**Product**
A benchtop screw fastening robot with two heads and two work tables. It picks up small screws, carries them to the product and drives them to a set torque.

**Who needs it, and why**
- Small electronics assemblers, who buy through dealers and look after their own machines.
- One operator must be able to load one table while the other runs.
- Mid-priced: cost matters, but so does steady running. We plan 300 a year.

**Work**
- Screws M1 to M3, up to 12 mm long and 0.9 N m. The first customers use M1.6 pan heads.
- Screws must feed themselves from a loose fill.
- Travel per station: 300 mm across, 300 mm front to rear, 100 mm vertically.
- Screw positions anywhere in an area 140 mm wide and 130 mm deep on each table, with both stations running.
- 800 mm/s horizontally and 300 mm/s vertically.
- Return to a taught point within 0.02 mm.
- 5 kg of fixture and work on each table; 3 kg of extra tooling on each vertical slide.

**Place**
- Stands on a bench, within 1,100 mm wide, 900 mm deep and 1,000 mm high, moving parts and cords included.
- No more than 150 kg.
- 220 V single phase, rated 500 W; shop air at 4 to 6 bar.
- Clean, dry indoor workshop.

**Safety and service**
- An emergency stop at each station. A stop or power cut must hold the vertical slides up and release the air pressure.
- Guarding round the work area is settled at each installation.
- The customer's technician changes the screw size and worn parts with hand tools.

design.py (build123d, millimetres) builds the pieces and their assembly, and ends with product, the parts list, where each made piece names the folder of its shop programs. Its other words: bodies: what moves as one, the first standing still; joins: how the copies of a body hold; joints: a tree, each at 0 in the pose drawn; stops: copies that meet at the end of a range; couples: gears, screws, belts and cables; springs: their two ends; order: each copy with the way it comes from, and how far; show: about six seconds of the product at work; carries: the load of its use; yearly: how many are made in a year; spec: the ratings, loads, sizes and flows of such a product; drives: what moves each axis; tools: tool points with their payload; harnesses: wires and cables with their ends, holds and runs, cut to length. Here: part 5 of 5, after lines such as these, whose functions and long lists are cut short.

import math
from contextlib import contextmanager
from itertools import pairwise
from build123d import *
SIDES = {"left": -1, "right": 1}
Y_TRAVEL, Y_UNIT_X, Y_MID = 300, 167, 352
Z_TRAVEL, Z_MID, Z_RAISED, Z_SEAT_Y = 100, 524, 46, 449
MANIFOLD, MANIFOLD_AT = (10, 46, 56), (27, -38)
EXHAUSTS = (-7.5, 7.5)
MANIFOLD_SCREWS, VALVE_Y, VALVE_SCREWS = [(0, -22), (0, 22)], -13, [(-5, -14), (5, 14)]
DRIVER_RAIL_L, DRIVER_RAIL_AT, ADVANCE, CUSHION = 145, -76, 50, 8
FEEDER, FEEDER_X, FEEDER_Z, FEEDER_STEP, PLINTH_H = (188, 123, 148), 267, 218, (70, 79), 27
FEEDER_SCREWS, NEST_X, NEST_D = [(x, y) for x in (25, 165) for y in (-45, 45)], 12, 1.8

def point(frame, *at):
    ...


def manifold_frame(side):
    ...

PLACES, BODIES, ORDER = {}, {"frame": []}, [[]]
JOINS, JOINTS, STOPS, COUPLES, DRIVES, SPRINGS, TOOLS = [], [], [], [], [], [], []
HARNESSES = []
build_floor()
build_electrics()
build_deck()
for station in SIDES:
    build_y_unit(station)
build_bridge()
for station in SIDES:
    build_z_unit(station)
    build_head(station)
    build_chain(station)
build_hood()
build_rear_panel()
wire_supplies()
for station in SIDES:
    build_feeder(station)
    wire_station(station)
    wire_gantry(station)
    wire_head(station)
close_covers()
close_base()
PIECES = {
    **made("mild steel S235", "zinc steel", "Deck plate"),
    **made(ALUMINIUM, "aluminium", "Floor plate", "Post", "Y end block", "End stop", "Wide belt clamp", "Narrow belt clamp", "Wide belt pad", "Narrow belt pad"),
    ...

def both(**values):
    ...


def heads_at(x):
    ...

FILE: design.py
product = {
    "name": "Two-head, two-table benchtop screw fastening robot",
    "yearly": 300,
    "pieces": PIECES,
    "bodies": BODIES,
    "joins": JOINS,
    "joints": JOINTS,
    "stops": STOPS,
    "couples": COUPLES,
    "springs": SPRINGS,
    "harnesses": HARNESSES,
    "drives": DRIVES,
    "tools": TOOLS,
    "order": ORDER[0],
    "show": [
        {"move": {**heads_at(FEEDER_X + NEST_X), **both(Y=-Y_TRAVEL / 2, advance=ADVANCE)}, "seconds": 1},
        {"move": both(Z=-12), "seconds": 0.4},
        {"move": both(Z=Z_TRAVEL / 2 - Z_RAISED), "seconds": 0.3},
        {"move": {**heads_at(Y_UNIT_X - 50), "Y left": 50, "Y right": -40}, "seconds": 1},
        {"move": both(Z=-90), "seconds": 0.6},
        {"move": both(advance=0, spindle=1440), "seconds": 0.8, "steady": True},
        {"move": {**both(Z=-93, cushion=3, spindle=1800), "suction tip left": 3, "suction tip right": 3}, "seconds": 0.3},
        {"move": {**both(Z=0, cushion=0), "suction tip left": 0, "suction tip right": 0}, "seconds": 0.7},
        {"move": both(X=0, Y=0), "seconds": 0.9},
    ],
    "carries": [{"on": [f"Table-{k}"], "newtons": 50} for k in (1, 2)],
    "spec": {"grams": 130000, "volts": 220, "watts": 500,
             "flows": [{"of": "air", "bar": 6, "bore": 2, "in": point(manifold_frame(side), MANIFOLD[0] / 2, MANIFOLD[1] / 2 + 12, 0),
                        "out": point(manifold_frame(side), MANIFOLD[0] - 1, -VALVE_Y, 0)} for side in SIDES]
                      + [{"of": "air", "bar": 6, "bore": 2, "in": point(manifold_frame(side), MANIFOLD[0] - 1, -VALVE_Y, z),  # the exhausts
                          "out": point(manifold_frame(side), MANIFOLD[0] / 2, -VALVE_Y, math.copysign(MANIFOLD[2] / 2 + 4, z))} for side in SIDES for z in EXHAUSTS]},
}
